**Hand-over note: disposable tip for 300 µL hand pipettes**

I visited a group of diagnostic laboratories. They need a single-use pipette tip, so that no sample touches the pipette or the next sample. They and their distributors would take about 100 million a year.

**Use**
- It handles 5 to 300 µL. With 300 µL drawn up, the liquid must stay at least 5 mm below the pipette's cone.
- Users must see the liquid. A full tip must not drip while it is carried.
- It must reach the bottom of a 40 mm deep tube with the pipette outside. Its last 8 mm must enter a 3 mm opening.
- Users touch the end against the vessel with about 0.5 N sideways. The tip must not kink or come loose.
- Length is at most 60 mm and mass at most 0.5 g, because the laboratories count their plastic waste.

**What it must fit**
- Pipette cone: 4.75 mm diameter at its end, widening by 0.07 mm per mm of length, seated 7 mm deep. Cones in service can be a few hundredths of a millimetre small.
- Ejector: a sleeve with an end face from 6.2 to 7.4 mm diameter and 4 mm of travel.
- Our existing 96-place rack: square-edged 6.25 mm holes at 9 mm pitch. The pipette picks tips straight from it.

**Hand forces**
No tip should need more than 30 N to seat or 20 N to eject. People do this all day.

**Environment**
Water, buffers, ethanol and bleach; 4 °C storage; 20 minutes at 121 °C in the rack before use. Nothing may pass from the tip into the sample.

**Our means**
We are a laboratory-plastics firm with a toolroom, clean-room moulding, extrusion, blow moulding, thermoforming, automated assembly and packing. Outside suppliers cover rubber parts, filters, turned parts, printing and sterilisation.

The designer's answer:

**What the cone, the rack and the sample ask for**

The tip has three jobs that pull against each other. It must grip a rigid cone tightly enough to seal air, yet go on below 30 N and come off below 20 N. It must hang in a 6.25 mm hole and carry the mounting push there. And it must hold 300 µL well below the cone while ending in a slender point.

The load cases are the push onto the cone, the ejector's push on the mouth, and 0.5 N sideways at the orifice. I measure all places from the mouth face.

**One steep cone or three**

The simplest body is a straight cone from the socket to the orifice. Starting from the same 4.9 mm bore and ending at 0.6 mm, even a tip of the full 60 mm leaves 300 µL only about 4.6 mm below the pipette's cone. That fails the 5 mm limit.

So the body stays wide for longer. Outside, it goes from 6.15 mm at the shoulder, 10 mm down, to 4.5 mm at 37.5 mm. A steep neck then drops to 2.4 mm at 44.3 mm, and a slender point runs to 1.1 mm at 52.5 mm. The room below the seated cone is about 480 µL, and 300 µL stands about 11 mm clear of it. Blends of 3 mm and 15 mm radius join the three slopes, inside and out.

**Sealing on a narrow bead**

A separate rubber ring would seal softly, but it adds a second material near the sample and 100 million assemblies a year. The tip's own wall can do the work.

A socket that grips along its whole taper is too stiff. With 0.04 mm of press on the diameter, the hoop stress is about 10 MPa in a 0.8 mm wall (0.04 / 5.6 × 1,400 MPa). Over 6 mm that gives 2π × 10 × 0.8 × 6 ≈ 300 N of grip. With friction of 0.2 and the 2° taper, seating takes 300 × 0.235 ≈ 70 N.

Only a bead therefore touches with press. It is centred at 6.3 mm, stands 0.1 mm high and has a rounded crest 0.3 mm wide. The crest bore is 4.774 mm and the seated cone there is 4.799 mm, which gives 0.025 mm, or 0.5% stretch. The tightest tip gets 0.04 mm. For that I estimate 90 N of grip all round, still to be tested. Seating then takes 90 × (0.2 + 0.035) ≈ 21 N and ejection 90 × (0.2 − 0.035) ≈ 15 N. The tip as drawn grips with 90 × 0.025 / 0.04 ≈ 56 N, which makes 13 N and 9 N.

One contact would let the tip rock. A short land near the mouth, ending at 1.5 mm, is 0.04 mm wider than the bead's taper, so it meets the cone when the bead's press reaches 0.04 mm: at 7 mm in the tightest tip, 0.015 / 0.07 ≈ 0.2 mm deeper in the tip as drawn. It steadies the tip from 5 mm away and makes the push stiffen. The bore between land and bead is relieved.

A ledge under the cone's end would give a hard stop. But a cone 0.04 mm small would reach that ledge with no press left. On an open taper it can go 0.04 / 0.07 ≈ 0.6 mm deeper and regain its press.

The mouth opens to 6.2 mm, so a 4.75 mm cone can arrive 0.7 mm off axis and still enter.

**Hanging in a 6.25 mm hole**

The collar tapers to 6.2 mm at the shoulder, so by itself it would sink about 0.6 mm into the hole and wedge there. A full ring of 6.7 mm would hold it, but carried up the collar it thickens the wall at the bead from 0.86 to 1.03 mm all round. That raises a seating force with little room to spare.

Six ribs carry the tip instead. They are 1 mm wide at the crest and measure 6.7 mm across at their ends. Together they bear on about 1.8 mm² of rack, so the tightest tip's 21 N gives 12 MPa. The body has 0.05 mm of clearance a side in the hole.

**The flange under the ejector**

The mouth face is a flat ring from 6.2 to 7.4 mm, matching the sleeve. At 15 N it sees 15 / 12.8 ≈ 1.2 MPa. At 9 mm pitch, neighbouring flanges stand 1.6 mm apart.

**A 0.6 mm orifice**

Water pinned at a 0.6 mm edge can hold 4 × 0.072 / 0.0006 = 480 Pa. A full tip's 35 mm column presses with 340 Pa. A 1 mm hole would hold only 290 Pa and leave the rest to the air seal. Drawing 300 µL in one second means 1.06 m/s through the hole, or about 560 Pa of velocity pressure.

The end wall is 0.25 mm. Under 0.5 N sideways the highest bending stress is about 5 MPa, roughly 4 mm from the orifice.

**Clear polypropylene, moulded along its axis**

Medical polypropylene bears 121 °C, ethanol and bleach, stretches without cracking, and is clear enough in thin walls. Polystyrene is clearer but softens near 100 °C. No dye, glue or release agent is used.

Blow moulding would shape only the outside against steel, and the seal is inside. Injection moulding shapes both. With 64 cavities and an estimated 7 s cycle, 100 million tips take about 3,000 hours.

The process shapes the part in these ways:
- Every outer face narrows towards the point, so no side cores are needed and there is no lengthwise parting line. The rib flanks lean at 35°, which gives them about 0.6° of draft as the crests fall.
- Walls thin from 0.7 mm below the shoulder to 0.25 mm at the end, away from two gates on the flange rim.
- The bead is the only undercut. It holds the tip on the core, then strips off warm at 3.5% stretch while a ring pushes on the flange.
- The core's end is centred in a vented insert that forms the neck and point. This keeps the thin end even and lets air out.

The bore also has a small step at 13 mm. It narrows towards the orifice, so it leaves no pocket.

**From mould to rack**

Nothing is bought in except resin, and nothing is assembled. Tips are stripped into a gripper, checked by camera for flash and straightness, then racked or bagged. Packs to be sold sterile go out for sterilisation.

**Check against the brief**

- **300 µL at least 5 mm below the cone:** met, about 11 mm, or 10 mm on a cone 0.04 mm small.
- **Delivery from 5 to 300 µL:** to be tested by weighing.
- **Visible liquid:** met by clear material and walls of 0.7 mm or less around the liquid.
- **No dripping:** to be tested. The sum above holds water in a tip at rest; jolts while it is carried, and ethanol with about a third of water's surface tension, depend on the air seal.
- **40 mm tube:** met, with 52.5 mm below the ejector face.
- **Last 8 mm into a 3 mm opening:** met, under 2.4 mm.
- **Length and mass:** met, 52.5 mm and about 0.4 g (430 mm³ × 0.0009 g/mm³).
- **0.5 N sideways:** no kink, with about 5 MPa of bending against a yield of about 30 MPa. Hold is met by calculation where the land touches the cone. The land carries 0.5 × 46 / 5 ≈ 4.6 N and the bead stays pressed all round. At 7 mm only the tightest tip's land touches. It is 0.015 mm clear in the tip as drawn and 0.03 mm in the widest, so these can rock until they sit 0.2 or 0.4 mm deeper; their hold and seal under this push are to be tested.
- **Cone fit:** to be tested. Bead and land must each hold ±0.015 mm, which leaves 0.01 to 0.04 mm of press. At ±0.025 mm a wide tip would have none. This is tight for moulding, and first samples must prove it. The widest tip has its full press only 0.03 / 0.07 ≈ 0.4 mm deeper than 7 mm, or (0.03 + 0.04) / 0.07 = 1 mm deeper on a cone 0.04 mm small, which no tip grips at 7 mm; so its seal on both cones must be tested before release. The extra depth needs about 8 mm of free cone below the resting ejector. The brief gives only 7 mm, so the laboratories must confirm the rest; without it, the socket's sizes must be reworked.
- **Seating below 30 N:** met by estimate, about 13 N as drawn and 21 N on the tightest tips. A socket 0.015 mm narrower in diameter at bead and land would miss it: its tightest tips would need an estimated 38 N for the full 7 mm, since their land is pressed too. In the wider socket the tightest tip has 0.055 − 0.015 = 0.04 mm of press and a land that only touches. The hand forces on the tightest tips must be tested before release.
- **Ejection below 20 N:** met by estimate, about 9 N as drawn and 15 N on the tightest tips, to be tested with the seating force. In the narrower socket these would need an estimated 27 N.
- **4 mm ejector travel:** met; the bead is free after 0.4 mm, or 0.6 mm on the tightest tip.
- **Rack:** met. The tightest tip puts 12 MPa on the rib ends, below polypropylene's yield of about 30 MPa. The 6.15 mm body will not enter racks with smaller holes.
- **121 °C and chemicals:** met by the material, which melts near 160 °C; straightness after the autoclave is to be tested. Bead and land must be measured then too, and the core corrected if shrinkage takes them out of their ±0.015 mm.
- **Nothing passing into the sample:** to be tested by extraction on the chosen resin; the tip adds no dye, glue or release agent.
- **4 °C storage:** to be tested, since polypropylene grows brittle towards 0 °C and the collar must still stretch.
- **100 million a year:** met on the estimated cycle.

The open taper leaves one more point open: a user who pushes harder wedges the tip deeper and must eject it harder. By the sums above, a push of more than 20 × 0.235 / 0.165 ≈ 28 N takes over 20 N to eject. The laboratories must be asked how hard their users push; if it is more than that, the socket needs a way to limit the wedging.

design.py (build123d, millimetres) builds the pieces and their assembly, and ends with product, the parts list, where each made piece names the folder of its shop programs. Its other words: bodies: what moves as one, the first standing still; order: each copy with the way it comes from, and how far; stands: false if it is held, hung or bolted down; yearly: how many are made in a year; spec: the ratings, loads, sizes and flows of such a product; tolerances: datums, sizes and fits that matter, by piece.

FILE: design.py
"""Disposable 300 µL pipette tip: one polypropylene moulding. Its own z runs from the mouth to the orifice."""
from math import radians, tan

from build123d import *


# Outside: diameters (D), places from the mouth (Z), blends (R)
LENGTH = 52.5
FLANGE_D, FLANGE_Z, FLANGE_R, FLANGE_DRAFT = 7.4, 0.65, 0.3, 3
COLLAR_D, COLLAR_Z = 6.9, 1
SHOULDER_D, SHOULDER_Z = 6.2, 10
BODY_D = 6.15
NECK_D, NECK_Z, NECK_R = 4.5, 37.5, 3
POINT_D, POINT_Z, POINT_R = 2.4, 44.3, 15
END_D = 1.1

# Ribs: their ends stand on the maker's own rack (square-edged holes 6.25, pitch 9), at up to 12 MPa as the tip is put on
RIBS, RIB_W, RIB_FLANK = 6, 1, 35
RIB_D, RIB_END_D = 7.05, 6.7
RIB_DEPTH = 0.5  # crest to foot, which lies within the wall

# Socket to the standard "tip 200", but 0.015 wider, so that the tightest tip still goes on and off by hand.
# Only the sealing bead's narrow crest lies on this taper and is stretched by "tip cone 200".
# The land at the mouth is wider: it meets the cone at the tightest tip's press, and steadies it. The rest is relieved.
SOCKET_D, SOCKET_TAPER = 5.215, 0.07
SEAT_Z, PRESS = 7, 0.025  # the cone's end when seated, and its press on the bead's diameter
LAND_STEP = 0.04  # the land's diameter over the bead's taper
SOCKET_BAND = 0.015  # plus or minus, from one ground core: every tip has 0.01 to 0.04 of press, and the bead grips first
MOUTH_D = 6.2
LEAD_IN_Z, LEAD_IN_R, LAND_Z = 0.8, 0.8, 1.5
BEAD_Z, BEAD_W = 6.3, 1.2
BEAD_H, CREST_W, CREST_R = 0.1, 0.3, 0.6  # it strips off the core at 3.5% of the bore

# Bore: below the bead it narrows all the way, and the wall thins towards the orifice
STEP_Z, STEP_L = 13, 0.2
STEP_D, STEP_H = 4.6, 0.04
NECK_WALL, POINT_WALL = 0.4, 0.35
ORIFICE_D = 0.6


def socket_r(z):
    return (SOCKET_D - SOCKET_TAPER * z) / 2


def corners(sketch, z):
    return sketch.vertices().filter_by_position(Axis.Y, z - 0.01, z + 0.01)


def make_body():
    """The tip's outer form, solid: flange, ribbed collar, body, neck and point."""
    with BuildPart() as rib:
        foot = RIB_W / 2 + RIB_DEPTH * tan(radians(RIB_FLANK))
        for z, r in ((FLANGE_Z, RIB_D / 2), (SHOULDER_Z, RIB_END_D / 2)):
            with BuildSketch(Plane.XY.offset(z)):
                Polygon((r - RIB_DEPTH, -foot), (r, -RIB_W / 2), (r, RIB_W / 2), (r - RIB_DEPTH, foot), align=None)
        loft(ruled=True)
    with BuildPart() as body:
        with BuildSketch(Plane.XZ) as half:
            Polygon((0, 0), (FLANGE_D / 2, 0), (FLANGE_D / 2 - FLANGE_Z * tan(radians(FLANGE_DRAFT)), FLANGE_Z),
                    (COLLAR_D / 2, COLLAR_Z), (SHOULDER_D / 2, SHOULDER_Z), (BODY_D / 2, SHOULDER_Z),
                    (NECK_D / 2, NECK_Z), (POINT_D / 2, POINT_Z), (END_D / 2, LENGTH), (0, LENGTH), align=None)
            for z, radius in ((FLANGE_Z, FLANGE_R), (NECK_Z, NECK_R), (POINT_Z, POINT_R)):
                fillet(corners(half, z), radius)
        revolve(axis=Axis.Z)
        with PolarLocations(0, RIBS):
            add(rib.part)
    return body.part


def make_bore():
    """The room inside: lead-in, socket with its land and sealing bead, step, and the bore down to the orifice."""
    crest_from, crest_to = BEAD_Z - CREST_W / 2, BEAD_Z + CREST_W / 2
    socket = [(socket_r(z) + relief, z) for z, relief in (
        (LEAD_IN_Z, LAND_STEP / 2), (LAND_Z, LAND_STEP / 2),
        (BEAD_Z - BEAD_W / 2, BEAD_H), (crest_from, 0), (crest_to, 0), (BEAD_Z + BEAD_W / 2, BEAD_H))]
    with BuildPart() as bore:
        with BuildSketch(Plane.XZ) as half:
            Polygon((0, 0), (MOUTH_D / 2, 0), *socket,
                    (STEP_D / 2, STEP_Z), (STEP_D / 2 - STEP_H, STEP_Z + STEP_L), (NECK_D / 2 - NECK_WALL, NECK_Z),
                    (POINT_D / 2 - POINT_WALL, POINT_Z), (ORIFICE_D / 2, LENGTH), (0, LENGTH), align=None)
            for z, radius in ((LEAD_IN_Z, LEAD_IN_R), (crest_from, CREST_R), (crest_to, CREST_R),
                              (NECK_Z, NECK_R), (POINT_Z, POINT_R)):
                fillet(corners(half, z), radius)
        revolve(axis=Axis.Z)
    return bore.part


def make_tip():
    body, bore = make_body(), make_bore()
    with BuildPart() as tip:
        add(body)
        add(bore, mode=Mode.SUBTRACT)
    return tip.part


AXIS_HEIGHT = FLANGE_D / 2

if __name__ == "__main__":
    assembly = Compound(children=[
        Location((0, 0, AXIS_HEIGHT), (0, 90, 0)) * make_tip(),  # Tip-1
    ])

WEDGE = ["friction of the stretched bead on the pipette's cone"]
WEDGE_L = PRESS / SOCKET_TAPER  # from first touch to the seat
ON_N, OFF_N = 13, 9  # the bead grips with 56 N all round, at a friction of 0.2; the tightest tip needs 21 and 15
LAND_GAUGE_Z, BODY_GAUGE_Z = 1.3, 10.2
RIB_END_R = (SHOULDER_D + RIB_END_D) / 4  # where the rack bears
RACK_BAND = 0.05  # plus or minus: the body hangs free in the rack, and all mouths stand level
product = {
    "name": "Pipette tip 300 µL",
    "yearly": 100_000_000,
    "pieces": {"Tip": {"folder": "tip", "material": "PP medical", "finish": "clear"}},
    "bodies": {"tip": ["Tip-1"]},
    "order": [{"put": ["Tip-1"]}],
    "stands": False,  # it hangs in a rack or on a pipette
    "tolerances": {"Tip": {
        "datums": [[(MOUTH_D + FLANGE_D) / 4, 0, 0]],
        "features": [
            {"at": [socket_r(BEAD_Z), 0, BEAD_Z], "size": [-SOCKET_BAND, SOCKET_BAND], "ra": 0.2},
            {"at": [socket_r(LAND_GAUGE_Z) + LAND_STEP / 2, 0, LAND_GAUGE_Z], "size": [-SOCKET_BAND, SOCKET_BAND], "ra": 0.2},
            {"at": [BODY_D / 2, 0, BODY_GAUGE_Z], "size": [-RACK_BAND, RACK_BAND]},
            {"at": [RIB_END_R, 0, SHOULDER_Z], "place": RACK_BAND}]}},
    "spec": {
        "size": [LENGTH, FLANGE_D, FLANGE_D],
        "grams": 0.4,
        "mates": [["Tip-1", "tip 200"]],
        "wetted": ["Tip-1"],
        "meets": ["water", "ethanol", "bleach", "autoclave"],
        "range_c": [4, 121],
        "flows": [{"of": "water", "bar": 0.05, "in": [LENGTH - 1, 0, AXIS_HEIGHT], "out": [1, 0, AXIS_HEIGHT], "bore": ORIFICE_D}],
        "acts": [  # the hand holds the pipette, and rack, cone and ejector push on the tip; "grip" names the tip itself
            {"act": "tip on", "mate": "tip cone 200", "from": 0, "to": SEAT_Z,
             "grip": "Tip-1", "at": [SHOULDER_Z, 0, AXIS_HEIGHT + RIB_END_R], "by": WEDGE,
             "curve": [[0, 0], [SEAT_Z - WEDGE_L, 0], [SEAT_Z, ON_N]], "source": "worked"},
            # The rack is the maker's own: the body is too wide for "tip hole 200"
            {"act": "lift", "mate": "tip rack", "from": 0, "to": LENGTH - SHOULDER_Z,
             "grip": "Tip-1", "at": [SHOULDER_Z / 2, 0, AXIS_HEIGHT + COLLAR_D / 2], "by": ["its weight"],
             "curve": [[0, 0.004], [LENGTH - SHOULDER_Z, 0.004]], "source": "worked"},
            {"act": "tip eject", "mate": "tip cone 200", "from": 0, "to": 4,
             "grip": "Tip-1", "at": [0, 0, AXIS_HEIGHT + (MOUTH_D + FLANGE_D) / 4], "by": WEDGE,
             "curve": [[0, 0], [0.02, OFF_N], [WEDGE_L, 0], [4, 0]], "source": "worked"},
        ],
    },
}
